**Background**

Small paint shops that coat furniture, machine housings and vehicle parts still spray by hand, in solvent mist. A maker of spray booths wants to sell them a six-axis, floor-mounted spray painting robot arm from its catalogue, complete with floor frame and guard rail. The control cabinet stands outside the booth and is not part of this work.

**Goals**

- Carry 10 kg at the tool flange, with its centre of mass up to 100 mm ahead of the flange and 100 mm off its axis.
- Reach 2.6 m from the first joint's axis to the centre of the wrist, and sweep 270° round the foot.
- Tilt the tool flange's axis back by at least 100° from the line of the forearm.
- Turn each of the three large joints at 100°/s, and each wrist joint, taken singly, at 300°/s.
- Bring three 8 mm hoses to the gun without letting them drag on wet work.
- Hold every joint still when power or air fails.

**Constraints**

- Explosive solvent atmosphere (zone 1), 5 to 40 °C, overspray on every outer face.
- Supply: three-phase 220 V, 8 kW; compressed air at 6 bar through G1/2; three trailing cables of 15 to 21 mm.
- Tool face to ISO 9409-1-50-4-M6.
- The anchored foot stays within 1.3 × 1.75 m. Robot, frame and rail together weigh no more than 1,000 kg, for a small shop's forklift.
- The rail is at least 0.9 m high and leaves the booth side open.
- 100 robots a year. The maker is a machine builder with general-purpose machine tools. It keeps no permanent moulds or dies, and has no machine for special gear forms.

---

**What the brief asks of the joints**

The worst static case is the arm stretched level. With estimated link masses, the shoulder carries (90 × 0.35 + 69 × 1.2 + 25 × 2.0 + 12 × 2.75 + 10 × 2.92) × 9.81 = 2,200 N m. The elbow carries about (25 × 0.8 + 12 × 1.55 + 10 × 1.72) × 9.81 = 550 N m. In the wrist the payload's centre can stand 0.30 m off the roll axis, which gives 29 N m. The wrist's own 12 kg adds at most 12 × 9.81 × 0.16 = 19 N m.

**Choosing the chain and the wrist**

| Question | Chosen | Rejected, and why |
|---|---|---|
| Elbow drive | Motor in the elbow housing | A parallel link from the shoulder saves the motor's 9.5 kg, only 112 N m at the shoulder, and adds pivots in the overspray |
| Wrist | Hollow, two oblique joints of 60°: folds 120° | Joints of 45° fold only 90°; a solid wrist leaves the hoses outside |
| Wrist motors | Behind the forearm, driving through three nested tubes | At the wrist, 8.7 kg of motors and gearboxes add 123 N m at the elbow, and the purged space must extend there |
| Ignition | Housings purged with clean air | Flameproof motors still leave encoders, terminals and boards to be enclosed |

The shoulder stands 290 mm forward and 1,140 mm up. The lower arm is 1,200 mm long. The wrist centre lies 1,440 mm along the forearm and 150 mm above the elbow. Stretched, that is 290 + 1,200 + 1,448 = 2,938 mm.

**Drives against loads**

| Axis | Static load, N m | Rated, N m | Ratio | Speed at motor limit |
|---|---|---|---|---|
| Waist | none | 1,800 | 142:1 | 126°/s |
| Shoulder | 2,200 | 3,100 | 150:1 | 120°/s |
| Elbow | 550 | 1,150 | 147:1 | 122°/s |
| Roll | 48 | 54 | 50:1 | 600°/s |
| Bend | 24 | 50 | 50:1 | 600°/s |
| Tool | 10 | 20 | 50:1 | 600°/s |

Each large joint has a servo motor, one spur pair and a hollow cycloidal reducer. The reducer's main bearings also carry the link, and the harness passes through its middle. Waist and shoulder share one reducer size, rated 3,136 N m; the elbow's is rated 1,176 N m.

The motor brakes hold more than the load everywhere: 44 × 150 = 6,600 N m at the shoulder and 1.3 × 50 = 65 N m at each wrist joint.

**Links that carry the swing**

The shoulder's peak is 7,800 N m. If all of it bent the lower arm's slimmest section, about 154 × 106 mm with 13 mm walls, the stress would be near 40 MPa. Sand-cast A356 in temper T6 yields near 165 MPa, so it takes that peak; fatigue at the cast notches has to be worked out before release.

The forearm is a 100 × 8 mm tube of 6061. The elbow's 2,900 N m peak gives 2,900,000 / 41,900 = 69 MPa at its counterbored end. Beside the welds 6061-T6 softens to a yield of about 115 MPa; the welds' fatigue life still needs its own sum. Eight M8 screws on a 60 mm radius hold it; the worst one sees 4 × 2,900 / (8 × 0.12) = 12 kN. Their preload must stay above that, and is still to be set against the pressure on the aluminium under their heads.

**Turning three axes through one forearm**

Steel tubes of 80, 64 and 46 mm run inside each other, with a liner for the hoses in the middle. Steel and aluminium differ by 11 × 10⁻⁶ × 1,200 × 35 = 0.46 mm over the temperature range, so each tube is bonded at the front and has 2 mm of float on keys at the rear.

Bevel gears carry bend and tool motion round the oblique joints. Without a bevel-gear machine their teeth are milled with end mills, so I choose module 2.5. Shims set each mesh. Crossed roller bearings of 90 × 106 × 8 mm carry the three wrist joints.

Bronze elbows with a 23 mm bore keep the hoses off the gears. The three hoses and the gun's earth lead fill a circle of 19 mm.

**Stopping a stretched arm**

At 120°/s the links and payload hold about 1,200 J. With the drive off, a crush buffer takes 32 kN × 0.038 m = 1,216 J. Turret, gears and the waist's rotor, whose inertia counts 142² times, come on top: their sum is missing, and beyond the full 32 × 45 = 1,440 J the buffer needs a longer stroke. It pushes back with 32 × 0.21 = 6.7 kN m, above the drive's 5.35 kN m peak. Shoulder and elbow have polyurethane buffers.

**Making 100 a year**

| Pieces | Material | Process and what it asks |
|---|---|---|
| Turret, lower arm, elbow housing | A356, T6 | Cored sand casting: 2° draft, 3 mm of stock on milled faces |
| Shoulder and elbow covers, wrist bodies | A356 | Sand casting, milled rims and seats |
| Lower arm's two covers | 5052-H32 | Laser cut |
| Base | Ductile iron | Sand casting, milled |
| Pedestal, frame, rail | S235 | Laser cut, rolled, bent or sawn, then welded; the ring's seat is milled after welding |
| Forearm root, tube, nose | 6061-T6 | Turned and sawn, welded, then both ends cut in line |
| Gear case, motor plates, gun bracket | 6061-T6 | Milled |
| Clamp rings, hose bush, liner | 6061-T6 | Turned or cut |
| Spur gears, bevels | 16MnCr5 | Turned, hobbed or milled, case-hardened, ground |
| Roll hub, cable tubes, nuts, stops | C45 | Turned, milled or sawn |
| Drive tubes, pressure rings | S355 | Sawn and slotted; laser cut |
| Sealing elbows | Phosphor bronze | Sand cast, journals milled |
| Tool flange | Stainless 303 | Turned |
| Gaskets | Foam (closed-cell EPDM) | Cut from sheet |
| Hose clamps | Acetal | Sawn, bored |
| Junction boards | FR4 | Etched, placed |

Motors, reducers, bearings, seals, connectors, purge valves and gun are bought.

**Cables, air and hoses**

The trailing cables enter the pedestal's box through Ex e glands and plug in inside the purged space. Loosening the connector plate drops the pressure, and the cabinet then cuts the power. A harness of five cables and one air pipe has 1.3 m to twist at the waist: 150 / 1.3 = 115° a metre, against a rating of 180°.

Purge air is released in the elbow housing and flows back to an outlet valve that keeps 5 mbar inside. The hoses climb the back of the arm outside and enter the elbow housing from behind.

**Building and servicing it**

1. Build the waist upside down, set it on the pedestal and screw it down from above.
2. Add the shoulder drive and lower arm.
3. Build the wrist drive on a bench, fit it in the elbow housing with forearm and elbow drive, and bolt that to the arm.
4. Lower the three tubes into the upright forearm, then build the wrist outward.
5. Draw in the harness and hoses, close the covers, and zero the axes with pins and gauges.

Two large covers give access to motors and terminals. The waist motor has to be lifted, drawn forward and tipped out. Only their motors' brakes hold shoulder and elbow, so the arm must be slung or propped before either motor is unbolted.

**Verdict on the brief**

| Target | Verdict |
|---|---|
| 10 kg at the stated offset | Met for static torque at all six joints; bearing moments to be worked out, path accuracy to be tested |
| Reach 2.6 m; sweep 270° | Met: 2.94 m; 300° |
| Tilt the flange back 100° | Met: 120° |
| 100°/s and 300°/s | Met: 110°/s at the slowest large joint, 360°/s at the slowest wrist joint |
| Hoses off the work | Inside forearm and wrist; the loop beside the gun stays outside. To be tested |
| Hold on failure | Met by a brake on each motor; when air fails, the purge's pressure switch makes the cabinet stop the drives and close the brakes |
| Zone 1; overspray | Purge to be tested and certified; the encoders' backup cells stay live without it, so cells and encoders must be proved intrinsically safe; seals and cloth sleeves to be tested in overspray |
| 5 to 40 °C | Tube float met; the whole robot to be tested |
| Three-phase 220 V; 8 kW | Voltage met; power to be tested: the motors' ratings add up to 10.6 kW, so the cabinet must cap what all drives draw together at 7.5 kW. That cap isn't in the model yet; it leaves 0.5 kW for brakes and controls and slows heavy combined moves |
| Air and cable entries; tool face | Met: G1/2 inlet; three M32 glands for 15 to 21 mm; four M6 on a 50 mm circle |
| Foot 1.3 × 1.75 m | Met: 1.17 × 1.57 m over the anchor tabs |
| 1,000 kg | Estimates run from 770 to 850 kg; to be weighed |
| Rail 0.9 m | Met: 1.02 m, with the booth side open |
| 100 a year, no permanent dies | No dies: met by the processes above. Machine hours for 100 a year are still to be added up; not costed |

**What I accept**

- The two inner wrist shafts turn by the sum of the wrist axes up to their own. In combined wrist moves the cabinet must keep each shaft within 600°/s, a limit that the model lacks so far.
- Hoses bend at about 28 mm radius in the wrist and twist with all three axes. A hose rated for that radius has to be chosen, and its life tested.
- The waist's crush buffers push sideways on the reducer's main bearings with about 32 kN. They work once, and renewing them means lifting the waist off. After an overrun into them the cabinet must allow only creeping under a held button (not yet among its functions), at no more than 250 mm/s at the gun, to fold the arm and clear the mounting screws, until they are renewed and the bearings checked. Proof that the bearings stand 32 kN is still missing: that push, together with the stretched arm's tilting moment, has to be set against their static rating.
- Shoulder and elbow buffers suit slow overruns only; full-speed blows are left to the drives' safety-rated limits. The buffers stand only 2.5° beyond the range, too little to stop a stretched arm from full speed, so the limits must start braking inside the range, by angles that are still to be worked out.
- The arm reaches over the rail, so the booth still needs its interlocked gate. Guarding behind the rail is still missed: arm and gun reach up to 2.94 + 0.36 = 3.30 m from the waist's axis. A fence outside that reach must join the booth, with that gate as the only way in; it costs floor space. Its line, its height and its joints to the booth have to be worked out from the plan of each booth, and the model below has no fence. The robot's release waits for the fence, for the bearing, fatigue and stopping sums, and for the zone 1 certificate.
- Wrist bodies and their hubs are reamed together and must be replaced as pairs.
- The wrist's clamp ring screws take only 1.4 N m; more would distort the ring round its seal.

design.py (build123d, millimetres) builds the pieces and their assembly, and ends with product, the parts list, where each made piece names the folder of its shop programs. Its other words: bodies: what moves as one, the first standing still; joins: how the copies of a body hold; joints: a tree, each at 0 in the pose drawn; loops: pins that close a linkage; couples: gears, screws, belts and cables; cables: drawn only; order: each copy with the way it comes from, and how far; show: about six seconds of the product at work; stands: false if it is held, hung or bolted down; mounted: what a wall, door or bench holds; yearly: how many are made in a year; spec: the ratings, loads, sizes and flows of such a product; drives: what moves each axis; tools: tool points with their payload; tolerances: datums, sizes and fits that matter, by piece. Part 1 of 5:

FILE: design.py
"""Six-axis spray painting robot with a hollow three-roll wrist, on its floor frame, behind its guard rail."""

import math
from collections import namedtuple
from functools import cache

from build123d import *


# ---------------------------------------------------------------- axes and pose
SHOULDER_X, SHOULDER_Z = 290, 1140
ARM_LENGTH, ARM_SEAT = 1200, 200  # the lower arm bears on its reducers 200 behind the middle plane
FOREARM_RISE, WRIST_X = 150, 1440
WRIST_BEND, WRIST_STEP, FLANGE_Z = 60, 105, 80
ARM_LEAN, FOREARM_DROP = 24.5, 20

# ---------------------------------------------------------------- shop standards
STOCK, DRAFT, LEAD_IN, PRESS = 3, 2, 0.5, 0.01  # a thin bearing is tight on its journal (k5) and slides in its bore (H7)
EDGE_BREAK = 0.4  # on the cut edges that a hand meets
FOAM, GASKET, GASKET_SPACER, GASKET_HOLE = 3, 2, (6.4, 10), 9.6  # steel spacers in its holes let a foam gasket be squeezed by a third
EARTH_THREAD, LUG_THICK, LOCK_WASHER = 11, 1, (5.3, 10, 0.6)
PITCH = {3: 0.5, 4: 0.7, 5: 0.8, 6: 1, 8: 1.25, 10: 1.5, 12: 1.75, 16: 2, 20: 2.5}
CORE = {3: 2.5, 4: 3.3, 5: 4.2, 6: 5, 8: 6.8, 10: 8.5, 12: 10.2, 16: 14, 20: 17.5}
CLEAR = {3: 3.4, 4: 4.5, 5: 5.5, 6: 6.6, 8: 9, 10: 11, 12: 13.5, 16: 17.5, 20: 22}
SINK = {3: 6, 4: 8, 5: 10, 6: 11, 8: 14, 10: 17, 12: 20, 16: 26}
HEAD = {3: (5.5, 2.5), 4: (7, 3), 5: (8.5, 4), 6: (10, 5), 8: (13, 6), 10: (16, 8), 12: (18, 10), 16: (24, 14)}  # ISO 4762: head, key
DRILL_POINT, JIG_POINT, DOWEL_PLAY, PILOT_PLAY = 140, 118, 0.1, 0.06  # a dowel that only clocks a piece has play in it, one that carries load or sets a mesh has none; a reducer's pilots are h7
Bolts = namedtuple("Bolts", "size radius count start")  # a bolt circle
Thread = namedtuple("Thread", "d male mouth end")  # a turned thread on a piece's own axis
FINE_PITCH, RELIEF = 0.75, (0.6, 0.3, 1)  # of the turned threads; the depth of their relief, and how far it reaches behind and before the end

# ---------------------------------------------------------------- floor frame and guard rail
FRAME_X, FRAME_Y, FRAME_WIDE, FRAME_LONG = 130, 145, 970, 1370
FRAME_BOX, RISER_BOX, BEARER = (100, 60, 4, 8), (40, 40, 3, 6), (70, 40)  # width, height, wall, corner
DECK_X, DECK_Y, DECK = 120, 175, (890, 1250, 4)
BEARER_LONG, SPINE_LONG = DECK[1] - 2 * RISER_BOX[0], FRAME_LONG - 2 * FRAME_BOX[0]
TAB, TAB_HOLE, TAB_HOLE_X, TAB_XS = (100, 100, 10), 22, 60, (10, 365)
RAIL_HIGH, RAIL_BEND, RAIL_LEVELS = 1005, 70, (222, 735)
HOOP_TUBE, BAR_TUBE, BALUSTER_TUBE = (32, 2), (22, 2), (20, 2)
FRONT_PANEL, SIDE_PANEL, REAR_PANEL, SIDE_BAY = 1440, 1500, 720, 375
Coped = namedtuple("Coped", "tube span first second")  # a tube, and the diameters of the two that it is notched to fit
POST = Coped(HOOP_TUBE, RAIL_HIGH, 0, HOOP_TUBE[0])
SHORT_BAR, MIDDLE_BAR, LONG_BAR = (Coped(BAR_TUBE, span, HOOP_TUBE[0], HOOP_TUBE[0]) for span in (SIDE_BAY, REAR_PANEL, SIDE_PANEL - SIDE_BAY))
LOWER_BALUSTER = Coped(BALUSTER_TUBE, RAIL_LEVELS[1] - RAIL_LEVELS[0], BAR_TUBE[0], BAR_TUBE[0])
UPPER_BALUSTER = Coped(BALUSTER_TUBE, RAIL_HIGH - RAIL_LEVELS[1], BAR_TUBE[0], HOOP_TUBE[0])

# ---------------------------------------------------------------- pedestal
FOOT_Z = FRAME_BOX[1] + RISER_BOX[1] + DECK[2]
FOOT, FOOT_Y, FOOT_BORE = (620, 876, 20), 93, 540
FOOT_BOLT_X, FOOT_BOLT_YS = 282, (-300, -220, 250, 480)
FOOT_BOLTS = [(side * FOOT_BOLT_X, y) for side in (-1, 1) for y in FOOT_BOLT_YS]
DECK_HOLE, DECK_HOLES = CLEAR[20] + 2, [(x - DECK_X, y - DECK_Y) for x, y in FOOT_BOLTS]
FOOT_EYES = [(side * x, y) for side in (-1, 1) for x, y in ((220, -310), (FOOT_BOLT_X, 400))]  # M16 for the eyebolts by which robot and pedestal are slung as one
PEDESTAL_D, PEDESTAL_WALL, PEDESTAL_TOP, TOP_RING, BASE_PILOT = 580, 5, 680, 18, 500
RING_PLATE, PEDESTAL_FLOOR = 20, (556, 4)  # the ring is faced after welding; a disc that is welded all round shuts the foot plate's bore
SHELL_Z = FOOT_Z + FOOT[2]
SHELL_HIGH = PEDESTAL_TOP - TOP_RING - SHELL_Z
SHELL_SEAM, WINDOW = 130, (65, 115, 170, 400)  # azimuths and heights of the cable window
BOX_HALF, BOX_Y, BOX_HIGH, BOX_SHEET, BOX_BEND = 250, 520, 544, 4, 8
BOX_LAP_ANGLE, BOX_LAP, LID_Y = 27, 12, 157  # where the box's flanges lie on the shell
DOOR, DOOR_OPENING, DOOR_Z = (420, 460, 4), (360, 400), 280
DOOR_SCREWS = [(x, y) for x in (-195, -65, 65, 195) for y in (-215, -72, 72, 215) if abs(x) > 100 or abs(y) > 100]
SOCKET_AT, SOCKET_CUT, SOCKET_FLANGE = [(-50, -70), (-50, 0), (-50, 70)], (112, 35), (144, 44, 6)  # size 24 B industrial socket
SOCKET_SCREWS = [(x, y) for x in (-65, 65) for y in (-16, 16)]
SOCKET_PANEL, SOCKET_PANEL_IN = (180, BOX_HIGH, 4), 152  # it stands so far behind the connector plate, and all contacts mate in the purged space
SOCKET_HIGH, PLUG_HOOD, PLUG_NECK, TRAILING_CABLE = 30, (120, 43, 60), (30, 18), 20
GLAND_THREAD, GLAND_STUD, GLAND_FLATS, GLAND_HIGH, GLAND_NUT = (32, 1.5), 13, 36, 34, 5  # Ex e cable gland M32
PURGE_AT, OUTLET_AT, PURGE_PORT, PURGE_PITCH, PURGE_BODY = (100, 0), (100, -110), 28, 80, (100, 60, 55)  # G1/2 inlet and outlet
PURGE_SOCKET_AT, PURGE_SOCKET_THREAD = (100, 150), (16, 1.5)
MANIFOLD_AT, MANIFOLD_PITCH, FOOT_EARTH_AT, LID_EARTH_AT = (-150, 420), 70, (-90, 400), (-150, 340)

# ---------------------------------------------------------------- main drives; z runs from the reducer's mounting face to its output
Reducer = namedtuple("Reducer", "flange thick pilot spigot output high case_bolts output_bolts grease pin")  # grease: two holes in its output that lead through its gears to the input side; pin: the reamed hole in its flange
LARGE = Reducer(440, 30, 380, 12, 340, 80, Bolts(12, 206, 16, 11.25), Bolts(16, 140, 12, 15), Bolts(7, 120, 2, 0), 16)  # hollow cycloidal reducer, size 320
SMALL = Reducer(250, 22, 200, 10, 180, 60, Bolts(10, 113, 12, 15), Bolts(12, 74, 8, 22.5), Bolts(7, 68, 2, 0), 10)  # hollow cycloidal reducer, size 120
LARGE_RATIO, SMALL_RATIO = 35.61, 36.75
OUTPUT_BOSS, OUTPUT_BOSS_HIGH, INPUT_HUB, INPUT_BORE, INPUT_END = 110, 8, 100, 66, -30
GEAR_BOLTS, TUBE_BOLTS = Bolts(6, 41.5, 6, 0), Bolts(5, 38, 4, 45)
Motor = namedtuple("Motor", "square corner flange long pilot spigot shaft reach shoulder key bolts end")  # end: the DIN 332 thread in the shaft, its depth, and the diameter and thickness of the washer on it
MOTOR_176 = Motor(176, 233, 22, 205, 114.3, 3, 35, 70, 14, (10, 3.3), Bolts(12, 100, 4, 45), (12, 28, 45, 8))
MOTOR_130 = Motor(130, 165, 14, 205, 110, 6, 22, 55, 14, (6, 2.8), Bolts(8, 72.5, 4, 45), (8, 19, 30, 6))
MOTOR_130_SHORT = MOTOR_130._replace(long=177)
MOTOR_60 = Motor(60, 81, 8, 125, 50, 3, 14, 30, 3, (5, 2.3), Bolts(5, 35, 4, 45), None)
Pair = namedtuple("Pair", "module pinion wheel wide thinner")  # each tooth is so much thinner than half the pitch
LIGHT_PAIR, HEAVY_PAIR, WRIST_PAIR = Pair(2, 22, 88, 25, 0.08), Pair(2.5, 23, 97, 25, 0.08), Pair(2, 27, 54, 12, 0.06)
GEAR_FACE, GEAR_PILOT, GEAR_WEB, GEAR_RIM = -26, 4, 14, 12
PINION_HUB, PINION_PROUD = 16, 1  # a pinion ends beyond its shaft, so that the end screw clamps it to the shoulder
ROOM_FLOOR, MOTOR_FACE = -60, -81
CABLE_TUBE, CABLE_TUBE_FLANGE, TUBE_PASS, TUBE_SEAL = (60, 52), (90, 4), 64, (60, 75, 8)
GREASE_PLUGS = [(70, 100), (70, 160)]  # filler and vent in the waist's motor plate: radius and azimuth
# At the waist fresh grease is pumped in at the base, rises through the reducer and the gears, and leaves through the skirt
# At shoulder and elbow grease is pumped in at the lower arm's hub, passes the reducer and the gears, and leaves through a cast rib to the outside of the housing
SHOULDER_PORTS, ELBOW_PORTS = [(282, 267.5), (270, 87.5)], [(206, 300), (170, 0)]  # drain at the bottom of the gear room, and vent: radius of the plug, and azimuth
PORT_Z, PORT_SIZE, PORT_THREAD, PORT_RIB, PORT_SUNK = -100, 12, 16, 22, 8

# ---------------------------------------------------------------- end stops: on each main axis a steel block with a buffer at each end, which is struck along its axis
Buffer = namedtuple("Buffer", "d long stud reach")
SMALL_BUFFER, LARGE_BUFFER = Buffer(40, 50, 8, 10), Buffer(63, 63, 12, 16)
CRUSH_BUFFER, CRUSH_DOME = Buffer(30, 70, 8, 8), 4  # it gives way at 32 kN, more than the waist's drive can push, and takes the 1200 J of the stretched arm at full speed in 38 of its 45 mm
Stop = namedtuple("Stop", "radius azimuth wide long high mitre level buffer screw holes")
WAIST_STOP = Stop(214, 0, 44, 34, 47, 17, 32, CRUSH_BUFFER, 12, [(x, y) for x in (-12, 12) for y in (-31, 31)])
STOP_FOOT = (86, 15)  # length and thickness of the waist stop's foot
SHEAR_DOWEL, SHEAR_DOWEL_DEEP = (LARGE.pin, 30), 16  # in line with the blow, one carries it from the dog into the reducer's case, and one from the stop into the base
SHOULDER_STOP = Stop(252, 211, 65, 130, 80, 24, 48, LARGE_BUFFER, 16, [(0, -30), (0, 0), (0, 30)])
ELBOW_STOP = Stop(156, 64, 45, 90, 55, 28, 35, SMALL_BUFFER, 12, [(0, -18), (0, 18)])
Swing = namedtuple("Swing", "stop ends zero tip near far pin")  # the azimuths of the lower arm's shank on a housing; the tip radius and the faces of its two lugs; the radius of the zeroing pin
SHOULDER_SWING, ELBOW_SWING = Swing(SHOULDER_STOP, (-20, 150), 90, 276, -14, -80, 245), Swing(ELBOW_STOP, (-180, -10), -90, 180, -10, -66, 150)
OVERRUN, LUG_TIP, PAD_MARGIN = 2.5, 30, 3  # a lug meets its buffer so many degrees beyond the range
ZERO_PIN, ZERO_DEEP, ZERO_IN, ZERO_BOSS = 10, 15, 20, 28  # at zero a pin drops through a lug into the collar
DOG_RADII, DOG_SPAN, DOG_FOOT, DOG_SEAT, DOG_LUG = (191, 218.5), 76, 20, 9, (30, 52)  # the waist's dog passes through the waist seal

# ---------------------------------------------------------------- base
BASE_D, BASE_HIGH, BASE_FLOOR, BASE_HUB, BASE_UNDER, BASE_SPIGOT = 535, 128, 32, 52, 26, 8
BASE_FLANGE, BASE_SEAT, BASE_RELIEF, BASE_PLAY = 22, 11, 10, 0.3  # its flange is flush with the pedestal, and takes the sunk heads of the mounting screws
WAIST_SEAL = (440, 500, 25)
BASE_BOLTS, BASE_DOWELS, BASE_DOWEL_DEEP = Bolts(10, 279, 16, 11.25), Bolts(10, 268, 2, 0), 13
STOP_POCKET, STOP_SINK = (50, 102, 11), 22.5
BASE_FILLER_ANGLE, BASE_FILLER_Z, BASE_FILLER_MOUTH, BASE_FILLER_THREAD, BASE_RIB_TOP = 90, 34, 16, 20, 44  # the grease way crosses the floor in a rib, which the dog passes over
WAIST_PLATE_D = 379
WAIST_PLATE_SCREWS = [(174, angle) for angle in (-165, -135, -45, 45, 135, 165)]  # radius and azimuth

# ---------------------------------------------------------------- housings: x forward, y up, z toward the cover; outlines are circles (x, y, r) with a band round them
WALL, COVER_WALL, LAND, LAND_THICK, COVER_SCREW_IN, COVER_SEAT, COVER_BOSS = 10, 7, 23, 12, 15, 12, 13
COLLAR_Z, COLLAR_WALL = -192, 12
TURRET_CROWN = [(0, 0, 270), (-110, 60, 198), (-410, -105, 95)]
TURRET_OUTLINE = TURRET_CROWN + [(-425, -205, 72), (-125, -255, 62)]
TURRET_INSIDE = TURRET_CROWN + [(-425, -205, 72)]
TURRET_RIM = TURRET_CROWN + [(-454, -170, 45), (149, -170, 45)]
TURRET_OPENING = TURRET_CROWN[:2] + [(-380, -120, 95), TURRET_RIM[-1]]  # the land is broad and round at the rear, where the side loads of the arm bend it
TURRET_NEAR, TURRET_FAR, TURRET_EDGE, TURRET_LAND_Y = 140, 170, 30, -221
SKIRT = [(0, STOCK), (260, STOCK), (260, -80), (257, -88), (248, -93), (190, -101), (140, -104), (0, -104)]
WAIST_DRAIN = (80, -45)  # azimuth and z of the grease outlet in the skirt
WAIST_ZERO, WAIST_ZERO_ANGLE, WAIST_ZERO_IN = (6, 10), 90, 12  # a gauge with two pins bridges the holes in base and skirt at zero
WAIST_ROOM = [(0, 10), (187, 10), (187, -34), (242, -34), (248, -40), (248, -70), (242, -76), (186, -70), (186, -78), (160, -78), (160, -92), (0, -92)]
SHOULDER_MOTOR_ANGLE, SHOULDER_POCKET, SHOULDER_ROOM, WAIST_NECK = 200, 226, 185, 316
TURRET_CLAMP_AT, CLAMP_BOSS = (-390, -80), 46
SHOULDER_DOME = (188, 5000, (-100, -20), 25)  # height, crown radius, highest place, edge radius
PAD_FOOT = [(-405, -155, 50), (70, -155, 50), (70, -65, 65), (-240, -85, 118), (-440, -90, 50)]
PAD_TOP = [(-365, -150, 28), (60, -150, 30), (60, -65, 45), (-235, -100, 88), (-392, -92, 28)]
PAD = (150, (-420, 258), 10, 16)  # foot level, a point of the top, its slope, edge radius
SHOULDER_COVER_SCREWS, SHOULDER_SCREW_START = 14, 0.5
TURRET_PANEL_AT, PANEL_LAND_AT, HARNESS_CLAMP_AT, HARNESS_CLAMP_ANGLE = (100, 70), (10, 25), (-135, 120), 15

ELBOW_OUTLINE = [(-20, -35, 192), (136, 200, 42), (-284, 180, 62), (-286, -88, 72)]
ELBOW_NEAR, ELBOW_FAR, ELBOW_EDGE, ELBOW_SHELF = 85, 135, 40, -215
ELBOW_MOTOR_ANGLE, ELBOW_POCKET, ELBOW_ROOM, PINION_POCKET = 210, 130, 94, -22
WASHER_POCKET = (36, 6)  # under the pinion
ELBOW_DOME = (140, 8000, (-90, 20), 36)
BULGE_FOOT = [(-300, 35, 36), (-308, -100, 34), (-130, -95, 82), (50, -30, 40), (-115, 10, 85)]
BULGE_TOP = [(-276, 20, 20), (-284, -88, 20), (-135, -62, 55), (40, -25, 20), (-120, -5, 58)]
BULGE = (120, (-300, 200), 11, 12)
ELBOW_COVER_SCREWS, ELBOW_SCREW_START = 12, 0.15
ELBOW_PANEL_AT = (-237, -25)
DISTRIBUTOR_AT, BOARD_AT, EARTH_AT = (0, 128), (-55, 95), (-68, -15)  # from the terminal strip, in both housings
HARNESS_CLAMP, ARM_HARNESS_CLAMP, HARNESS_CLAMP_WIDE, HARNESS_CLAMP_HIGH, HARNESS_STUD = (42, 50), (28, 36), 16, 32, 9  # bore and outside, for six cables in the turret and three in the lower arm
FRONT_INNER, FRONT_OUTER, FRONT_BORE, FRONT_BOSS, REAR_FACE, REAR_BORE, REAR_BOSS = 152, 186, 104, 142, -356, 40, 60
FRONT_WALL = FRONT_INNER + 4  # the inside of the thick wall that carries the forearm
BOARD, BOARD_PITCH, BOARD_LIFT, STRIP_PITCH = (56, 84, 1.6), (48, 76), 6, 110
CELL_AT, CELL_PEGS, CELL_PEG = (-11, -17), [(-6, 2.75), (6, 49.25)], 2.6  # the holder of an AA cell: its plus pin, and its pegs from there

# ---------------------------------------------------------------- lower arm: x along it, z = 0 on the reducers
Hub = namedtuple("Hub", "x radius opening floor reducer cover_bolts shank swing")
ARM_HUBS = (Hub(0, 184, 158, 26, LARGE, Bolts(6, 170, 8, 22.5), 0, SHOULDER_SWING), Hub(ARM_LENGTH, 118, 92, 22, SMALL, Bolts(6, 104, 6, 30), 180, ELBOW_SWING))
PRESSURE_RING = (30, 10)  # a steel ring spreads the force of the output screws over the aluminium: width and thickness
ARM_DEEP, SHANK_DEEP, SHANK_WALL, SHANK_STEP, ARM_COVER = 116, 106, 13, 100, 4
SHANK_HALF_WIDTHS = (138, 104, 91, 88, 86, 84, 82, 80, 78, 77, 80, 92)
CLAMP_PADS = ((420, 94), (900, 84))  # along the arm, and out from its middle
CLAMP_PAD_D = 26
CLAMP, CLAMP_BORE, CLAMP_BORE_AT, CLAMP_MOUTH = (46, 30, 20), 21, 22, 2  # the hoses slide through their clamps
CLAMP_SLEEVE, CLAMP_HOLE, CLAMP_WASHER = (6.4, 10), 10.2, (6.4, 12, 1.6)  # a steel sleeve carries the screw's force through the plastic
ARM_EARTH_AT = (-98, 0)

# ---------------------------------------------------------------- wrist drive; z runs along the forearm from the gear case's front face
WRIST_MOTOR_ANGLES, PLANET_RATIO = (0, 90, -90), 25  # roll, bend, tool
CASE_R, CASE_LOBE, CASE_ROOM, CASE_LOBE_ROOM, CASE_FLOOR, CASE_BACK, CASE_SPIGOT, PLATE_BACK = 68, 38, 58, 32, -25, -75, 8, -91
CASE_SCREWS, CASE_DOWELS = [(66, -45), (66, 45), (69, -130), (69, 130), (63, 180)], [(63, -155), (63, 155)]
GEARBOX_D, GEARBOX_LONG, GEARBOX_PILOT, GEARBOX_SHAFT, GEARBOX_SHOULDER, GEARBOX_KEY = 60, 85, 40, (14, 35), 6, (5, 2.3)
GEARBOX_BOLTS, FOREARM_BOLTS = Bolts(5, 26, 4, 45), Bolts(8, 60, 8, 22.5)
GEAR_LEVELS = (-39, -53, -67)
WAVE_SPRING, WAVES, SPRING_ROOM = (58, 64.5, 0.65, 2.2), 4, 2  # bore, outside, strip and height; it presses the three gears and their four bearings toward the front
BEDDING = (0.2, 0.5)  # room round and under a pinion's far bearing, which finds its place in retaining compound
WRIST_PINION_HUB, WRIST_SET_SCREW_Z = 30, 13
B6708, B6806, B6810, B6813, B6816, RA6008, CROSSED = (40, 50, 6), (30, 42, 7), (50, 65, 7), (65, 85, 10), (80, 100, 10), (60, 76, 8), (90, 106, 8)
DRIVE_TUBES, DRIVE_TUBE_WALL, SPIGOT_LONG, SPIGOT_PLAY, TUBE_FLOAT = (80, 64, 46), 3, 20, 0.25, 2
DRIVE_KEY, KEY_SEAT, KEY_SEAT_WIDE, KEY_ANGLES = (5, 16), 2.4, 4.96, (0, 180)  # DIN 6885 A 5 x 5 x 16 in P9 seats, two at each end of a tube
SLOT_WIDE, SLOT_FLARE = 5.01, (2, 4)  # a tube's slots; their rear mouths are wider by so much a side, over such a length
SPIGOT_STARTS = (80, 102, 127)  # where the front spigots begin, behind the wrist point
REAR_KEYS, SPIGOT_CONE = (14, 24, 34), (2, 6)  # the rear spigots and their keys are staggered, so that the tubes find them one after another
LINER, BUSH_FLANGE, BUSH_BOLTS, BUSH_THREAD = (30, 2), (58, 8), Bolts(3, 25, 3, 0), 10
LINER_GROOVE = (33.2, -13.8, -11.2)  # O-ring 30 x 2 in the motor plate: floor diameter, from, to
CASE_PLUGS = [(47, 180), (47, -45)]  # grease filler on top, and drain: radius and azimuth

# ---------------------------------------------------------------- forearm and wrist; z is counted from the point where two wrist axes cross
FOREARM_TUBE, FOREARM_BORE, WELD_BEVEL = (100, 8), 84, 6
WELD_SOCKET, WELD_SPIGOT = (87, 9), (86.9, 8)  # diameter and length: root and nose are centred in the tube, and their spigots back the welds
TRUING_STOCK = (2, 3)  # on the radius and on the faces of both ends, which are cut in line after welding
ROOT_D, ROOT_FLANGE, ROOT_LONG, ROOT_SEAT, ROOT_FLUTE, NOSE_BACK = 140, 16, 84, 14, 16.4, 135
WRIST_D, BODY_FRONT, NECK_D, NECK_LONG, BODY_BEND, BODY_CORE, BODY_ROOM, BODY_BORED = 130, 42, 96, 11, 68, 84, 101, 15
BODY_REAR = WRIST_STEP - BODY_FRONT
RING_THICK, RING_BOLTS, RADIAL_BOLTS, RADIAL_Z = 10, Bolts(4, 59, 6, 30), Bolts(5, 55, 4, 45), 44
BODY_DOWELS, BODY_DOWEL_LONG, HUB_SEAT = Bolts(8, 63, 3, 0), 24, 89  # radial pull dowels carry torque and pull from a hub into its wrist body
RingNut = namedtuple("RingNut", "thread other high edge")  # the threaded and the plain diameter; the chamfer that keeps it off the bearing's other ring
BEARING_NUT, DRIVER_NUT, HUB_RING, NUT_SLOT = RingNut(CROSSED[0], 98, 5, 1.3), RingNut(RA6008[0], 66, 5, 0.3), RingNut(RA6008[1] + 1, 70, 7, 0.3), (4, 1.5)
RING_PILOT, RING_GAP = 2, 0.3  # a clamp ring is centred in the bearing's bore, and bears on the outer ring alone
# The screws of a clamp ring are tightened crosswise to 1.4 N m, and no further, so that the ring stays flat round its seal
BODY_FACE = BODY_FRONT + RING_PILOT
WRIST_SEAL, SEAL_PRESS, WEAR_SLEEVE = (NECK_D, 106, 5), 0.08, (95, NECK_D, 5.5)
WRIST_ZERO, WRIST_ZERO_IN = (4, 6), 5.5  # a gauge with two pins bridges the holes on both sides of a joint that stands at zero
BEVEL_MODULE, OUTER_TEETH, INNER_TEETH, BEVEL_WIDE = 2.5, 34, 26, 8  # coarse enough for an end mill
BEVEL_PLAY, SHIM = 0.01, 0.5  # each mesh is set to 0.02 of backlash by a shim that is picked in steps of 0.02
HOLLOW, HUB_END, HUB_SHOULDER, INNER_SEAT_Z, OUTER_SEAT_Z = 32, 35, 95, 35, 58
IDLER_BOLTS, IDLER_PILOT, IDLER_GRIP = Bolts(3, 20.5, 6, 0), 35, 13
IDLER_DOWELS, IDLER_DOWEL_LONG, IDLER_DOWEL_WAY = Bolts(4, 21, 3, 30), 12, 5  # they carry the torque from one half to the other
FLANGE_BOLTS, FLANGE_PILOT, FLANGE_DISC = Bolts(5, 39.5, 6, 30), 50, 20
TOOL_BOSS, TOOL_BORE, TOOL_BOLTS, TOOL_PIN = 63, 31.5, Bolts(6, 25, 4, 45), 6  # ISO 9409-1-50-4-M6
SEAL_TUBE, SEAL_TUBE_LEG, SEAL_TUBE_BEND, SEAL_TUBE_RING = (36, 23), 31, 28, 27
SEAL_JOURNAL, SEAL_SHOULDER, SEAL_LEAD = HOLLOW - 0.12, 16.9, (0.7, 2)  # a sealing tube's ends run in the ground bores of two gears
PISTON_GROOVE, PISTON_RING, PISTON_CORD = (27.1, 2.2), (30, 2.1), 1.78  # rotary piston seal 32: diameter and width of its groove (ISO 7425-1) and of its PTFE ring
BRACKET_OUTLINE, BRACKET_THICK, BRACKET_BORE, BRACKET_SEAT, BRACKET_PILOT, GUN_SCREW_XS = [(0, 0, 36), (115, 0, 16)], 20, 26, 11, 4, (75, 115)
GUN_D, GUN_AXIS, GUN_FROM, GUN_TO = 46, 21, 50, 165
GUN_EARTH_AT = (-25, 0)


# ================================================================ helpers
def polar(radius, angle):
    return (radius * math.cos(math.radians(angle)), radius * math.sin(math.radians(angle)))


def circle_of(bolts):
    return [polar(bolts.radius, bolts.start + 360 * k / bolts.count) for k in range(bolts.count)]


def centres(pair):
    return pair.module * (pair.pinion + pair.wheel) / 2


def corners(profile):
    """A profile of (radius, z); a third number is a chamfer at that corner."""
    points = []
    for k, (r, z, *chamfer) in enumerate(profile):
        for other in (profile[k - 1], profile[(k + 1) % len(profile)]) if chamfer else ():
            share = chamfer[0] / math.dist((r, z), other[:2])
            points.append((r + (other[0] - r) * share, z + (other[1] - z) * share))
        points += [] if chamfer else [(r, z)]
    return points


def half_section(profile):
    return Face(Wire.make_polygon([(r, 0, z) for r, z in corners(profile)]))


def spun(profile):
    return Solid.revolve(half_section(profile), 360, Axis.Z)


def sleeve(bore, outside, low, high):
    return [(bore / 2, low), (outside / 2, low), (outside / 2, high), (bore / 2, high)]


def drilled(d, depth, point=DRILL_POINT):
    """A blind hole that runs down from z = 0 and ends in the drill's point."""
    return spun([(0, 0), (d / 2, 0), (d / 2, -depth), (0, -depth - d / 2 / math.tan(math.radians(point / 2)))])


def tapped(size, depth):
    r, end = CORE[size] / 2, depth + 3 * PITCH[size]
    return spun([(0, 0), (size / 2, 0), (size / 2, -depth), (r, -depth), (r, -end), (0, -end - r / math.tan(math.radians(DRILL_POINT / 2)))])


def bored(d, depth, above=0):
    """A flat-bottomed hole that runs down from z = 0, and is open above it."""
    return spun(sleeve(0, d, -depth, above))


def seat(d, depth, lead=1):
    """A fitted bore that runs down from z = 0, with its lead-in."""
    return spun([(0, 0), (d / 2 + lead, 0), (d / 2, -lead), (d / 2, -depth), (0, -depth)])


def broken_edge(d, inside=False):
    """What is taken off a round edge of a face at z = 0."""
    off = -EDGE_BREAK if inside else EDGE_BREAK
    return spun([(d / 2 - 2 * off, EDGE_BREAK), (d / 2 + off, EDGE_BREAK), (d / 2 + off, -2 * EDGE_BREAK)])


def relief(thread):
    """The groove in which a turned thread ends: floor radius, from, to, and whether it lies inside."""
    deep, behind, before = RELIEF
    way = math.copysign(1, thread.mouth - thread.end)
    return thread.d / 2 + (-deep if thread.male else deep), *sorted((thread.end - way * behind, thread.end + way * before)), not thread.male


def relieved(thread):
    return spun(sleeve(thread.d - 2 * RELIEF[0], thread.d + 2 * RELIEF[0], *relief(thread)[1:3]))


def up(z):
    return Pos(0, 0, z)


def down(z):
    """The place at height z from which a hole or a screw runs upward."""
    return Pos(0, 0, z) * Rot(180, 0, 0)


def radial(radius, angle, z):
    """The place from which a hole or a screw runs toward the axis."""
    return Rot(0, 0, angle) * Pos(radius, 0, z) * Rot(0, 90, 0)


def each(frame, points):
    return [frame * Pos(x, y) for x, y in points]


def faces_in(part, place):
    """A piece's flat faces in the plane of a place."""
    plane = Plane(place)
    return part.faces().filter_by(plane).filter_by(lambda face: abs(plane.to_local_coords(face.center()).Z) < 0.001)


def outer_edges(part, *places):
    return [edge for place in places for face in faces_in(part, place) for edge in face.outer_wire().edges()]


def tangents(circles, inset=0):
    """The straight runs of a band round circles, anticlockwise: start, end and outward direction of each."""
    runs = []
    for (x0, y0, r0), (x1, y1, r1) in zip(circles, circles[1:] + circles[:1]):
        a = math.atan2(y1 - y0, x1 - x0) - math.acos((r0 - r1) / math.hypot(x1 - x0, y1 - y0))
        runs.append(((x0 + (r0 - inset) * math.cos(a), y0 + (r0 - inset) * math.sin(a)), (x1 + (r1 - inset) * math.cos(a), y1 + (r1 - inset) * math.sin(a)), a))
    return runs


def band(circles, inset=0):
    runs, edges = tangents(circles, inset), []
    for k, (x, y, r) in enumerate(circles):
        before, after = runs[k - 1], runs[k]
        middle = before[2] + (after[2] - before[2]) % math.tau / 2
        edges.append(Edge.make_three_point_arc(before[1], (x + (r - inset) * math.cos(middle), y + (r - inset) * math.sin(middle)), after[0]))
        edges.append(Edge.make_line(after[0], after[1]))
    return Face(Wire(edges))


def cover_screws(outline, count, start):
    line = band(outline, COVER_SCREW_IN).outer_wire()
    return [(round(p.X), round(p.Y)) for p in (line.position_at((k + start) / count) for k in range(count))]


def board_screws(at=(0, 0)):
    return [(at[0] + i * BOARD_PITCH[0] / 2, at[1] + j * BOARD_PITCH[1] / 2) for i in (-1, 1) for j in (-1, 1)]


def strip_screws(at=(0, 0)):
    return [(at[0], at[1] + j * STRIP_PITCH / 2) for j in (-1, 1)]


def round_about(at, points):
    return [(at[0] + x, at[1] + y) for x, y in points]


def either_side(at, pitch):
    return [(at[0] + i * pitch / 2, at[1]) for i in (-1, 1)]


def flank_angle(module, teeth, radius, thinner):
    """Half the angle that an involute tooth of 20 degrees fills at a radius."""
    involute = lambda a: math.tan(a) - a
    base = module * teeth / 2 * math.cos(math.radians(20))
    return (math.pi * module / 2 - thinner) / (module * teeth) + involute(math.radians(20)) - involute(math.acos(min(base / radius, 1)))


def toothed(module, teeth, thinner):
    """The outline of a spur gear, with a tooth on +x."""
    pitch = module * teeth / 2
    root, tip = pitch - 1.25 * module, pitch + module
    foot = max(root, pitch * math.cos(math.radians(20)))
    radii = [foot, (foot + tip) / 2, tip]
    edges = []
    for k in range(teeth):
        at = lambda r, side, n=k: polar(r, 360 * n / teeth + side * math.degrees(flank_angle(module, teeth, r, thinner)))
        edges += [Edge.make_three_point_arc(*(at(r, -1) for r in radii)), Edge.make_three_point_arc(at(tip, -1), at(tip, 0), at(tip, 1))]
        edges += [Edge.make_three_point_arc(*(at(r, 1) for r in radii[::-1])), Edge.make_line(at(root, 1), at(root, -1, k + 1))]
        if foot > root:
            edges += [Edge.make_line(at(root, -1), at(foot, -1)), Edge.make_line(at(foot, 1), at(root, 1))]
    return Face(Wire.combine(edges)[0])


# ================================================================ where the links stand
SHOULDER = Pos(SHOULDER_X, 0, SHOULDER_Z) * Rot(90, 0, 0)
ARM = SHOULDER * Rot(0, 0, 90 + ARM_LEAN) * up(-ARM_SEAT)
ELBOW = SHOULDER * Pos(*polar(ARM_LENGTH, 90 + ARM_LEAN)) * Rot(0, 0, -FOREARM_DROP)
BASE = up(PEDESTAL_TOP)
WAIST_DRIVE = up(PEDESTAL_TOP + BASE_HUB + LARGE.high) * Rot(0, 180, 0)
WAIST_IN_TURRET = SHOULDER.inverse() * WAIST_DRIVE
SHOULDER_IN_TURRET = Rot(0, 0, SHOULDER_MOTOR_ANGLE) * down(LARGE.high - ARM_SEAT)
DRIVE_IN_ELBOW = Rot(0, 0, ELBOW_MOTOR_ANGLE) * down(SMALL.high - ARM_SEAT)
SHOULDER_DRIVE, ELBOW_DRIVE = SHOULDER * SHOULDER_IN_TURRET, ELBOW * DRIVE_IN_ELBOW
CASE_IN_ELBOW = Location(Plane((FRONT_INNER, FOREARM_RISE, 0), x_dir=(0, -1, 0), z_dir=(1, 0, 0)))
CASE = ELBOW * CASE_IN_ELBOW
WRIST_Z, FRONT_THICK, REAR_Z = WRIST_X - FRONT_INNER, FRONT_OUTER - FRONT_INNER, REAR_FACE - FRONT_INNER
BEND = Rot(0, WRIST_BEND, 0)
ROLL = CASE * up(WRIST_Z)
KNUCKLE = ROLL * BEND * up(WRIST_STEP)
TOOL = KNUCKLE * BEND
DOOR_PLANE = Pos(0, BOX_Y + GASKET, SHELL_Z + DOOR_Z) * Rot(90, 180, 0)  # z points out of the box
FOREARM_LONG = WRIST_Z - NOSE_BACK - FRONT_THICK - ROOT_LONG
DRIVE_TUBE_LENGTHS, FRONT_KEYS = [WRIST_Z - start - TUBE_FLOAT for start in SPIGOT_STARTS], [start + SPIGOT_LONG / 2 for start in SPIGOT_STARTS]
LINER_LONG = WRIST_Z - SEAL_TUBE_LEG - 3 - REAR_Z


# ================================================================ floor frame
def box_tube(section, length, mitred=False):
    wide, high, wall, corner = section
    with BuildPart() as member:
        with BuildSketch(Plane.YZ):
            RectangleRounded(wide, high, corner)
            RectangleRounded(wide - 2 * wall, high - 2 * wall, corner - wall, mode=Mode.SUBTRACT)
        extrude(amount=length / 2, both=True)
        for side in (-1, 1) if mitred else ():
            split(bisect_by=Plane((side * (length - wide) / 2, 0, 0), z_dir=(side, 1, 0)), keep=Keep.BOTTOM)
    return member.part


def make_frame_side():
    return box_tube(FRAME_BOX, FRAME_LONG, mitred=True)


def make_frame_end():
    return box_tube(FRAME_BOX, FRAME_WIDE, mitred=True)


def make_frame_spine():
    return box_tube(FRAME_BOX, SPINE_LONG)


def make_riser_end():
    return box_tube(RISER_BOX, DECK[0])


def make_riser_side():
    return box_tube(RISER_BOX, BEARER_LONG)


def make_bearer():
    with BuildPart() as bearer:
        Box(BEARER_LONG, *BEARER)
        with Locations(*[(y - DECK_Y, 0) for y in FOOT_BOLT_YS]):
            Hole(20 / 2)  # M20
    return bearer.part


def make_deck():
    with BuildPart() as deck:
        with BuildSketch():
            RectangleRounded(DECK[0] - 6, DECK[1] - 6, 10)
            with Locations(*DECK_HOLES):
                Circle(DECK_HOLE / 2, mode=Mode.SUBTRACT)
        extrude(amount=DECK[2])
        chamfer(outer_edges(deck, up(DECK[2])), EDGE_BREAK)
    return deck.part


def make_anchor_tab():
    with BuildPart() as tab:
        with BuildSketch():
            RectangleRounded(TAB[0], TAB[1], 6, align=(Align.MIN, Align.CENTER))
            with Locations((TAB_HOLE_X, 0)):
                Circle(TAB_HOLE / 2, mode=Mode.SUBTRACT)
        extrude(amount=TAB[2])
    return tab.part


# ================================================================ guard rail
def round_tube(size, length):
    with BuildPart() as tube:
        with BuildSketch():
            Circle(size[0] / 2)
            Circle(size[0] / 2 - size[1], mode=Mode.SUBTRACT)
        extrude(amount=length)
    return tube.part


def hoop(span):
    with BuildPart() as bent:
        with BuildLine(Plane.XZ):
            FilletPolyline((0, 0), (0, RAIL_HIGH), (span, RAIL_HIGH), (span, 0), radius=RAIL_BEND)
        with BuildSketch():
            Circle(HOOP_TUBE[0] / 2)
            Circle(HOOP_TUBE[0] / 2 - HOOP_TUBE[1], mode=Mode.SUBTRACT)
        sweep()
    return bent.part


def make_front_hoop():
    return hoop(FRONT_PANEL)


def make_side_hoop():
    return hoop(SIDE_PANEL)


def make_rear_hoop():
    return hoop(REAR_PANEL)


def sawn_ends(member):
    return member.first / 4, member.span - member.second / 4


def notches(member):
    return [(z, d) for z, d in ((0, member.first), (member.span, member.second)) if d]


def coped(member):
    start, end = sawn_ends(member)
    with BuildPart() as tube:
        add(up(start) * round_tube(member.tube, end - start))
        for z, d in notches(member):
            with Locations((0, 0, z)):
                Cylinder(d / 2, 2 * d, rotation=(0, 90, 0), mode=Mode.SUBTRACT)
    return tube.part


def make_rail_post():
    return coped(POST)


def make_short_bar():
    return coped(SHORT_BAR)


def make_middle_bar():
    return coped(MIDDLE_BAR)


def make_long_bar():
    return coped(LONG_BAR)


def make_lower_baluster():
    return coped(LOWER_BALUSTER)


def make_upper_baluster():
    return coped(UPPER_BALUSTER)


# ================================================================ pedestal and its box
def make_foot_plate():
    with BuildPart() as foot:
        with BuildSketch():
            with Locations((0, FOOT_Y)):
                RectangleRounded(FOOT[0], FOOT[1], 10)
            Circle(FOOT_BORE / 2, mode=Mode.SUBTRACT)
            with Locations(*FOOT_BOLTS):
                Circle(CLEAR[20] / 2, mode=Mode.SUBTRACT)
            with Locations(*FOOT_EYES):
                Circle(16 / 2, mode=Mode.SUBTRACT)  # M16
        extrude(amount=FOOT[2])
        chamfer(outer_edges(foot, up(FOOT[2])), EDGE_BREAK)
        add(Pos(*FOOT_EARTH_AT, FOOT[2]) * tapped(5, EARTH_THREAD), mode=Mode.SUBTRACT)
    return foot.part


def make_pedestal_floor():
    return turned(sleeve(0, PEDESTAL_FLOOR[0], 0, PEDESTAL_FLOOR[1]))


def make_pedestal_shell():
    start, end, low, high = WINDOW
    with BuildPart() as shell:
        revolve(half_section(sleeve(PEDESTAL_D - 2 * PEDESTAL_WALL, PEDESTAL_D, 0, SHELL_HIGH)), Axis.Z)
        revolve(Rot(0, 0, start) * half_section(sleeve(FOOT_BORE, PEDESTAL_D + 10, low, high)), Axis.Z, end - start, mode=Mode.SUBTRACT)
    return shell.part


def make_pedestal_ring():
    with BuildPart() as ring:
        Cylinder(PEDESTAL_D / 2, TOP_RING, align=(Align.CENTER, Align.CENTER, Align.MAX))
        add(seat(BASE_PILOT, TOP_RING), mode=Mode.SUBTRACT)
        with Locations(*circle_of(BASE_BOLTS)):
            Hole(BASE_BOLTS.size / 2)  # M10
        with Locations(*circle_of(BASE_DOWELS)):
            add(drilled(BASE_DOWELS.size, BASE_DOWEL_DEEP), mode=Mode.SUBTRACT)
    return ring.part


def box_corners():
    """The middle line of the box's right wall: its corner, the knee of its flange, and the flange's end."""
    x, lean = BOX_HALF - BOX_SHEET / 2, math.radians(BOX_LAP_ANGLE)
    touch = polar((PEDESTAL_D + BOX_SHEET) / 2, BOX_LAP_ANGLE)
    return [(x, BOX_Y - BOX_SHEET / 2), (x, touch[1] + (touch[0] - x) / math.tan(lean)), (touch[0] + BOX_LAP * math.sin(lean), touch[1] - BOX_LAP * math.cos(lean))]


def make_box_wall():
    face = Plane((0, BOX_Y, DOOR_Z), x_dir=(-1, 0, 0), z_dir=(0, 1, 0))
    with BuildPart() as wall:
        with BuildSketch():
            with BuildLine():
                FilletPolyline(*[(-x, y) for x, y in box_corners()[::-1]], *box_corners(), radius=BOX_BEND + BOX_SHEET / 2)
            trace(line_width=BOX_SHEET)
        extrude(amount=BOX_HIGH, dir=(0, 0, 1))
        with BuildSketch(face):
            RectangleRounded(*DOOR_OPENING, 20)
            with Locations(*DOOR_SCREWS):
                Circle(4 / 2)  # M4
        extrude(amount=-BOX_SHEET, mode=Mode.SUBTRACT)
    return wall.part


def make_box_lid():
    with BuildPart() as lid:
        with BuildSketch():
            RectangleRounded(2 * BOX_HALF, 2 * BOX_Y, BOX_BEND + BOX_SHEET)
            split(bisect_by=Plane((0, LID_Y, 0), z_dir=(0, 1, 0)))
            Circle(PEDESTAL_D / 2, mode=Mode.SUBTRACT)
            with Locations(*either_side(MANIFOLD_AT, MANIFOLD_PITCH)):
                Circle(4 / 2, mode=Mode.SUBTRACT)  # M4
            with Locations(LID_EARTH_AT):
                Circle(5 / 2, mode=Mode.SUBTRACT)  # M5
        extrude(amount=BOX_SHEET)
        chamfer(outer_edges(lid, up(BOX_SHEET)), EDGE_BREAK)
    return lid.part


def make_socket_panel():
    with BuildPart() as panel:
        with BuildSketch():
            with Locations((SOCKET_AT[0][0], -DOOR_Z)):
                Rectangle(*SOCKET_PANEL[:2], align=(Align.CENTER, Align.MIN))
            with Locations(*SOCKET_AT):
                RectangleRounded(*SOCKET_CUT, 3, mode=Mode.SUBTRACT)
            with Locations(*[p for at in SOCKET_AT for p in round_about(at, SOCKET_SCREWS)]):
                Circle(4 / 2, mode=Mode.SUBTRACT)  # M4
        extrude(amount=SOCKET_PANEL[2])
    return panel.part


def make_connector_plate():
    with BuildPart() as plate:
        with BuildSketch():
            RectangleRounded(DOOR[0], DOOR[1], 15)
            with Locations(*DOOR_SCREWS):
                Circle(CLEAR[4] / 2, mode=Mode.SUBTRACT)
            with Locations(*either_side(PURGE_AT, PURGE_PITCH), *either_side(OUTLET_AT, PURGE_PITCH)):
                Circle(CLEAR[5] / 2, mode=Mode.SUBTRACT)
            with Locations(*SOCKET_AT):
                Circle((GLAND_THREAD[0] + 0.5) / 2, mode=Mode.SUBTRACT)
            with Locations(PURGE_AT, OUTLET_AT):
                Circle(PURGE_PORT / 2 + 1, mode=Mode.SUBTRACT)
            with Locations(PURGE_SOCKET_AT):
                Circle(PURGE_SOCKET_THREAD[0] / 2, mode=Mode.SUBTRACT)
        extrude(amount=DOOR[2])
        chamfer(outer_edges(plate, up(DOOR[2])), EDGE_BREAK)
    return plate.part


def make_connector_gasket():
    with BuildPart() as gasket:
        with BuildSketch():
            RectangleRounded(DOOR[0], DOOR[1], 15)
            RectangleRounded(*DOOR_OPENING, 20, mode=Mode.SUBTRACT)
            with Locations(*DOOR_SCREWS):
                Circle(GASKET_HOLE / 2, mode=Mode.SUBTRACT)
        extrude(amount=FOAM)
    return gasket.part


# ================================================================ end stops
def stop_place(stop):
    return Rot(0, 0, stop.azimuth) * Pos(stop.radius, 0)


def stop_outline(stop, margin=0):
    """x points away from the joint's axis."""
    splay = stop.wide / 2 * math.tan(math.radians(stop.mitre))
    outline = Wire.make_polygon([(i * stop.wide / 2, j * (stop.long / 2 + i * splay)) for i, j in ((-1, -1), (1, -1), (1, 1), (-1, 1))])
    return Face(outline.offset_2d(margin) if margin else outline)


def buffer_seats(stop):
    return [Pos(0, side * stop.long / 2) * radial(0, side * (90 + stop.mitre), stop.level) for side in (-1, 1)]


def stud_thread(buffer):
    return buffer.stud, buffer.reach + math.ceil(1.5 * PITCH[buffer.stud])


def stop_reach(stop):
    """The angle from the middle of a stop to the inner edge of a buffer's face."""
    edge = (Pos(stop.radius, 0) * buffer_seats(stop)[1] * Pos(0, stop.buffer.d / 2, stop.buffer.long)).position
    return math.degrees(math.atan2(edge.Y, edge.X))


def stop_block(stop):
    with BuildPart() as block:
        extrude(stop_outline(stop), stop.high, dir=(0, 0, 1))
        with Locations(*buffer_seats(stop)):
            add(tapped(*stud_thread(stop.buffer)), mode=Mode.SUBTRACT)
        with Locations(*stop.holes):
            Hole(CLEAR[stop.screw] / 2)
    return block.part


def make_waist_stop():
    with BuildPart() as block:
        Box(WAIST_STOP.wide, *STOP_FOOT, align=(Align.CENTER, Align.CENTER, Align.MIN))
        with Locations(*WAIST_STOP.holes):
            Hole(WAIST_STOP.screw / 2)  # M12
        extrude(stop_outline(WAIST_STOP), WAIST_STOP.high, dir=(0, 0, 1))
        with Locations(*buffer_seats(WAIST_STOP)):
            add(tapped(*stud_thread(WAIST_STOP.buffer)), mode=Mode.SUBTRACT)
        add(down(0) * drilled(SHEAR_DOWEL[0], SHEAR_DOWEL_DEEP), mode=Mode.SUBTRACT)
    return block.part


def make_shoulder_stop():
    return stop_block(SHOULDER_STOP)


def make_elbow_stop():
    return stop_block(ELBOW_STOP)


DOG_DOWEL = Pos(LARGE.case_bolts.radius, 0)
DOG_HOLES = circle_of(LARGE.case_bolts)[:2] + circle_of(LARGE.case_bolts)[-2:]


def make_stop_dog():
    with BuildPart() as dog:
        revolve(Rot(0, 0, -DOG_SPAN / 2) * half_section(sleeve(2 * DOG_RADII[0], 2 * DOG_RADII[1], 0, DOG_LUG[1])), Axis.Z, DOG_SPAN)
        with Locations(*[(0, side * (DOG_LUG[0] + DOG_RADII[1]) / 2, DOG_FOOT) for side in (-1, 1)]):
            Box(DOG_RADII[1], DOG_RADII[1], DOG_LUG[1], align=(Align.MIN, Align.CENTER, Align.MIN), mode=Mode.SUBTRACT)
        with Locations(*each(up(DOG_FOOT), DOG_HOLES)):
            CounterBoreHole(CLEAR[12] / 2, SINK[12] / 2, DOG_FOOT - DOG_SEAT)
        add(DOG_DOWEL * down(0) * drilled(SHEAR_DOWEL[0], SHEAR_DOWEL_DEEP), mode=Mode.SUBTRACT)
    return dog.part


# ================================================================ base
BASE_PARTING, BASE_TOP_D = BASE_FLANGE - 4, BASE_D - 4

BASE_CAST = [
    (OUTPUT_BOSS / 2 - 5, BASE_UNDER - STOCK), (164, BASE_UNDER - STOCK), (170, BASE_RELIEF), (232, BASE_RELIEF), (238, -BASE_SPIGOT - STOCK), (BASE_PILOT / 2 + STOCK, -BASE_SPIGOT - STOCK),
    (BASE_PILOT / 2 + STOCK + 1, -STOCK), (PEDESTAL_D / 2 + STOCK - 1, -STOCK), (PEDESTAL_D / 2 + STOCK, BASE_PARTING), (PEDESTAL_D / 2 + STOCK - 1, BASE_FLANGE),
    (BASE_D / 2 + 1, BASE_FLANGE, 1.5), (BASE_TOP_D / 2, BASE_HIGH), (WAIST_SEAL[1] / 2 + 2, BASE_HIGH), (WAIST_SEAL[1] / 2 - STOCK, BASE_HIGH - 5), (243, BASE_FLOOR + 9), (237, BASE_FLOOR + STOCK),
    (180, BASE_FLOOR + STOCK), (175, BASE_FLOOR + 8), (172, BASE_HUB + STOCK), (OUTPUT_BOSS / 2 - STOCK, BASE_HUB + STOCK),
]
BASE_ZERO = radial(BASE_D / 2, WAIST_ZERO_ANGLE, BASE_HIGH - WAIST_ZERO_IN)
BASE_FILLER, BASE_FILLER_LONG = radial(BASE_D / 2 - PORT_SUNK, BASE_FILLER_ANGLE, BASE_FILLER_Z), BASE_D / 2 - PORT_SUNK - LARGE.grease.radius
BASE_FILLER_END = Pos(*polar(LARGE.grease.radius, BASE_FILLER_ANGLE), BASE_HUB)  # under a grease hole of the reducer


def filler_rib():
    """It joins the base's hub to its wall."""
    hub, wall = LARGE.output / 2, WAIST_SEAL[1] / 2
    with BuildPart() as rib:
        with BuildSketch(Rot(0, 0, BASE_FILLER_ANGLE) * Pos(hub, 0, BASE_FLOOR)):
            Rectangle(wall - hub, PORT_RIB, align=(Align.MIN, Align.CENTER))
        extrude(amount=BASE_RIB_TOP - BASE_FLOOR, taper=DRAFT)
        fillet(rib.edges().group_by(Axis.Z)[-1].sort_by(SortBy.LENGTH)[-2:], 5)
    return rib.part


def make_base():
    rim = PEDESTAL_D + 20
    with BuildPart() as base:
        revolve(half_section(BASE_CAST), Axis.Z)
        add(filler_rib())
        for low, high, bore, outside in ((BASE_HUB, BASE_HUB + 9, 0, 360), (-20, 0, BASE_PILOT - BASE_PLAY, rim), (-20, -BASE_SPIGOT, 0, rim), (0, BASE_HIGH, PEDESTAL_D, rim)):
            revolve(half_section(sleeve(bore, outside, low, high)), Axis.Z, mode=Mode.SUBTRACT)
        chamfer(outer_edges(base, up(0), up(BASE_FLANGE), up(BASE_HIGH)), EDGE_BREAK)
        add([up(BASE_HIGH) * bored(WAIST_SEAL[1], WAIST_SEAL[2]), up(BASE_HUB) * seat(OUTPUT_BOSS, BASE_HUB)], mode=Mode.SUBTRACT)
        with Locations(*each(down(BASE_UNDER), circle_of(LARGE.output_bolts))):
            add([bored(CLEAR[16], BASE_HUB), bored(SINK[16], 0, 9)], mode=Mode.SUBTRACT)
        with Locations(*each(up(BASE_SEAT), circle_of(BASE_BOLTS))):
            add([bored(CLEAR[BASE_BOLTS.size], BASE_SEAT), bored(SINK[BASE_BOLTS.size], 0, BASE_FLANGE),
                 up(BASE_FLANGE - BASE_SEAT) * broken_edge(SINK[BASE_BOLTS.size], inside=True)], mode=Mode.SUBTRACT)
        with Locations(*[Pos(*at) * down(0) for at in circle_of(BASE_DOWELS)]):
            add(drilled(BASE_DOWELS.size + DOWEL_PLAY, BASE_DOWEL_DEEP), mode=Mode.SUBTRACT)
        with BuildSketch(stop_place(WAIST_STOP) * up(BASE_FLOOR)):
            RectangleRounded(*STOP_POCKET)
        extrude(amount=12, mode=Mode.SUBTRACT)
        with Locations(*each(stop_place(WAIST_STOP) * down(STOP_SINK), WAIST_STOP.holes)):
            add([bored(CLEAR[WAIST_STOP.screw], BASE_FLOOR - STOP_SINK), bored(SINK[WAIST_STOP.screw], 0, STOP_SINK + BASE_SPIGOT)], mode=Mode.SUBTRACT)
        add(stop_place(WAIST_STOP) * up(BASE_FLOOR) * drilled(SHEAR_DOWEL[0], SHEAR_DOWEL_DEEP), mode=Mode.SUBTRACT)
        add([BASE_ZERO * drilled(*WAIST_ZERO), BASE_FILLER_END * drilled(LARGE.grease.size, BASE_HUB - BASE_FILLER_Z, JIG_POINT)], mode=Mode.SUBTRACT)
        with Locations(BASE_FILLER):
            add([up(PORT_SUNK + STOCK) * drilled(BASE_FILLER_MOUTH, PORT_SUNK + STOCK, JIG_POINT), bored(PORT_SIZE, BASE_FILLER_THREAD), drilled(CORE[PORT_SIZE], BASE_FILLER_LONG, JIG_POINT)], mode=Mode.SUBTRACT)
    return base.part


def make_waist_motor_plate():
    motor, thick = Pos(centres(LIGHT_PAIR), 0), ROOM_FLOOR - MOTOR_FACE
    with BuildPart() as plate:
        revolve(half_section([(TUBE_PASS / 2, -thick), (WAIST_PLATE_D / 2 - 0.05, -thick), (WAIST_PLATE_D / 2 - 0.05, 0, 1), (TUBE_PASS / 2, 0)]), Axis.Z)
        add([seat(*TUBE_SEAL[1:]), motor * seat(MOTOR_130.pilot, thick)], mode=Mode.SUBTRACT)
        with Locations(*each(motor, circle_of(MOTOR_130.bolts)), *[polar(*p) for p in GREASE_PLUGS]):
            Hole(8 / 2)  # M8
        with Locations(*[polar(*p) for p in WAIST_PLATE_SCREWS]):
            Hole(CLEAR[8] / 2)
    return plate.part


# ================================================================ gears and cable tubes of the main axes
def centre_gear_profile(pair):
    tip = pair.module * (pair.wheel / 2 + 1)
    dish = tip - 2.25 * pair.module - GEAR_RIM
    return [(INPUT_HUB / 2, 0, LEAD_IN), (tip, 0), (tip, pair.wide), (dish + 3, pair.wide), (dish, GEAR_WEB), (INPUT_BORE / 2, GEAR_WEB), (INPUT_BORE / 2, GEAR_PILOT), (INPUT_HUB / 2, GEAR_PILOT)]


def spur_gear(profile, pair, teeth, low):
    """A turned blank, with teeth from low upward."""
    tip = pair.module * (teeth / 2 + 1)
    with BuildPart() as gear:
        revolve(half_section([(r + 1 if r == tip else r, *rest) for r, *rest in profile]), Axis.Z)
        with BuildSketch(Plane.XY.offset(low)):
            Circle(tip + 2)
            add(toothed(pair.module, teeth, pair.thinner), mode=Mode.SUBTRACT)
        extrude(amount=pair.wide, mode=Mode.SUBTRACT)
    return gear.part


def centre_gear(pair):
    with BuildPart() as gear:
        add(spur_gear(centre_gear_profile(pair), pair, pair.wheel, 0))
        with Locations(*circle_of(GEAR_BOLTS)):
            Hole(CLEAR[GEAR_BOLTS.size] / 2)
    return gear.part


def make_centre_gear():
    return centre_gear(LIGHT_PAIR)


def make_shoulder_gear():
    return centre_gear(HEAVY_PAIR)


def pinion_long(motor):
    return motor.reach - motor.shoulder + PINION_PROUD


def pinion_profile(pair, motor):
    tip, bore, end = pair.module * (pair.pinion / 2 + 1), motor.shaft / 2, PINION_HUB + pair.wide
    hub, nose = bore + 8, bore + 6
    return [(bore, 0, LEAD_IN), (hub, 0, LEAD_IN), (hub, PINION_HUB), (tip, PINION_HUB), (tip, end), (nose, end), (nose, pinion_long(motor), 0.3), (bore, pinion_long(motor), LEAD_IN)]


def keyed_pinion(profile, pair, low, shaft, key, keyed_to):
    with BuildPart() as pinion:
        add(spur_gear(profile, pair, pair.pinion, low))
        Box(shaft / 2 + key[1], key[0], keyed_to, align=(Align.MIN, Align.CENTER, Align.MIN), mode=Mode.SUBTRACT)  # DIN 6885 keyway
    return pinion.part


def motor_pinion(pair, motor):
    return keyed_pinion(pinion_profile(pair, motor), pair, PINION_HUB, motor.shaft, motor.key, pinion_long(motor))


def make_motor_pinion():
    return motor_pinion(LIGHT_PAIR, MOTOR_130)


def make_shoulder_pinion():
    return motor_pinion(HEAVY_PAIR, MOTOR_176)


def cable_tube_profile(reducer):
    outside, bore, flange, end = CABLE_TUBE[0] / 2, CABLE_TUBE[1] / 2, CABLE_TUBE_FLANGE, MOTOR_FACE - reducer.high - OUTPUT_BOSS_HIGH - 3
    return [(bore, end, 1), (outside, end, 1.5), (outside, 0), (flange[0] / 2, 0), (flange[0] / 2, flange[1], LEAD_IN), (bore, flange[1], 2)]


def cable_tube(reducer):
    with BuildPart() as tube:
        revolve(half_section(cable_tube_profile(reducer)), Axis.Z)
        with Locations(*circle_of(TUBE_BOLTS)):
            Hole(CLEAR[TUBE_BOLTS.size] / 2)
    return tube.part


def make_cable_tube():
    return cable_tube(LARGE)


def make_elbow_cable_tube():
    return cable_tube(SMALL)


# ================================================================ turret, elbow housing and their covers
def housing_body(outline, rim, near, far, edge, inset=0):
    """Drafted both ways from z = 0, on the outline at z = rim, and rounded on its closed side."""
    widest = band(outline, inset - rim * math.tan(math.radians(DRAFT)))
    with BuildPart() as body:
        extrude(widest, near, dir=(0, 0, 1), taper=DRAFT)
        extrude(widest, far - inset, dir=(0, 0, -1), taper=DRAFT)
        fillet(body.faces().sort_by(Axis.Z)[0].edges(), edge - inset)
    return body.part


def opening(outline, rim, shelf=None, high=STOCK + 5):
    """The way in under a cover; a shelf beside it carries the terminals."""
    with BuildPart() as way:
        with BuildSketch(Plane.XY.offset(rim - LAND_THICK - 5)) as plan:
            add(band(outline, LAND))
            if shelf:
                split(bisect_by=Plane.YZ.offset(shelf))
                fillet([v for v in plan.vertices() if abs(v.X - shelf) < 0.01], 20)
        extrude(amount=LAND_THICK + 5 + high)
    return way.part


def boss(d, low, high):
    """A cast boss that narrows toward high."""
    return spun([(0, low), (d / 2 + abs(high - low) * math.tan(math.radians(DRAFT)), low), (d / 2, high), (0, high)])


def faced(d):
    """The diameter of a cast boss where its stock is milled off."""
    return d + 2 * STOCK * math.tan(math.radians(DRAFT))
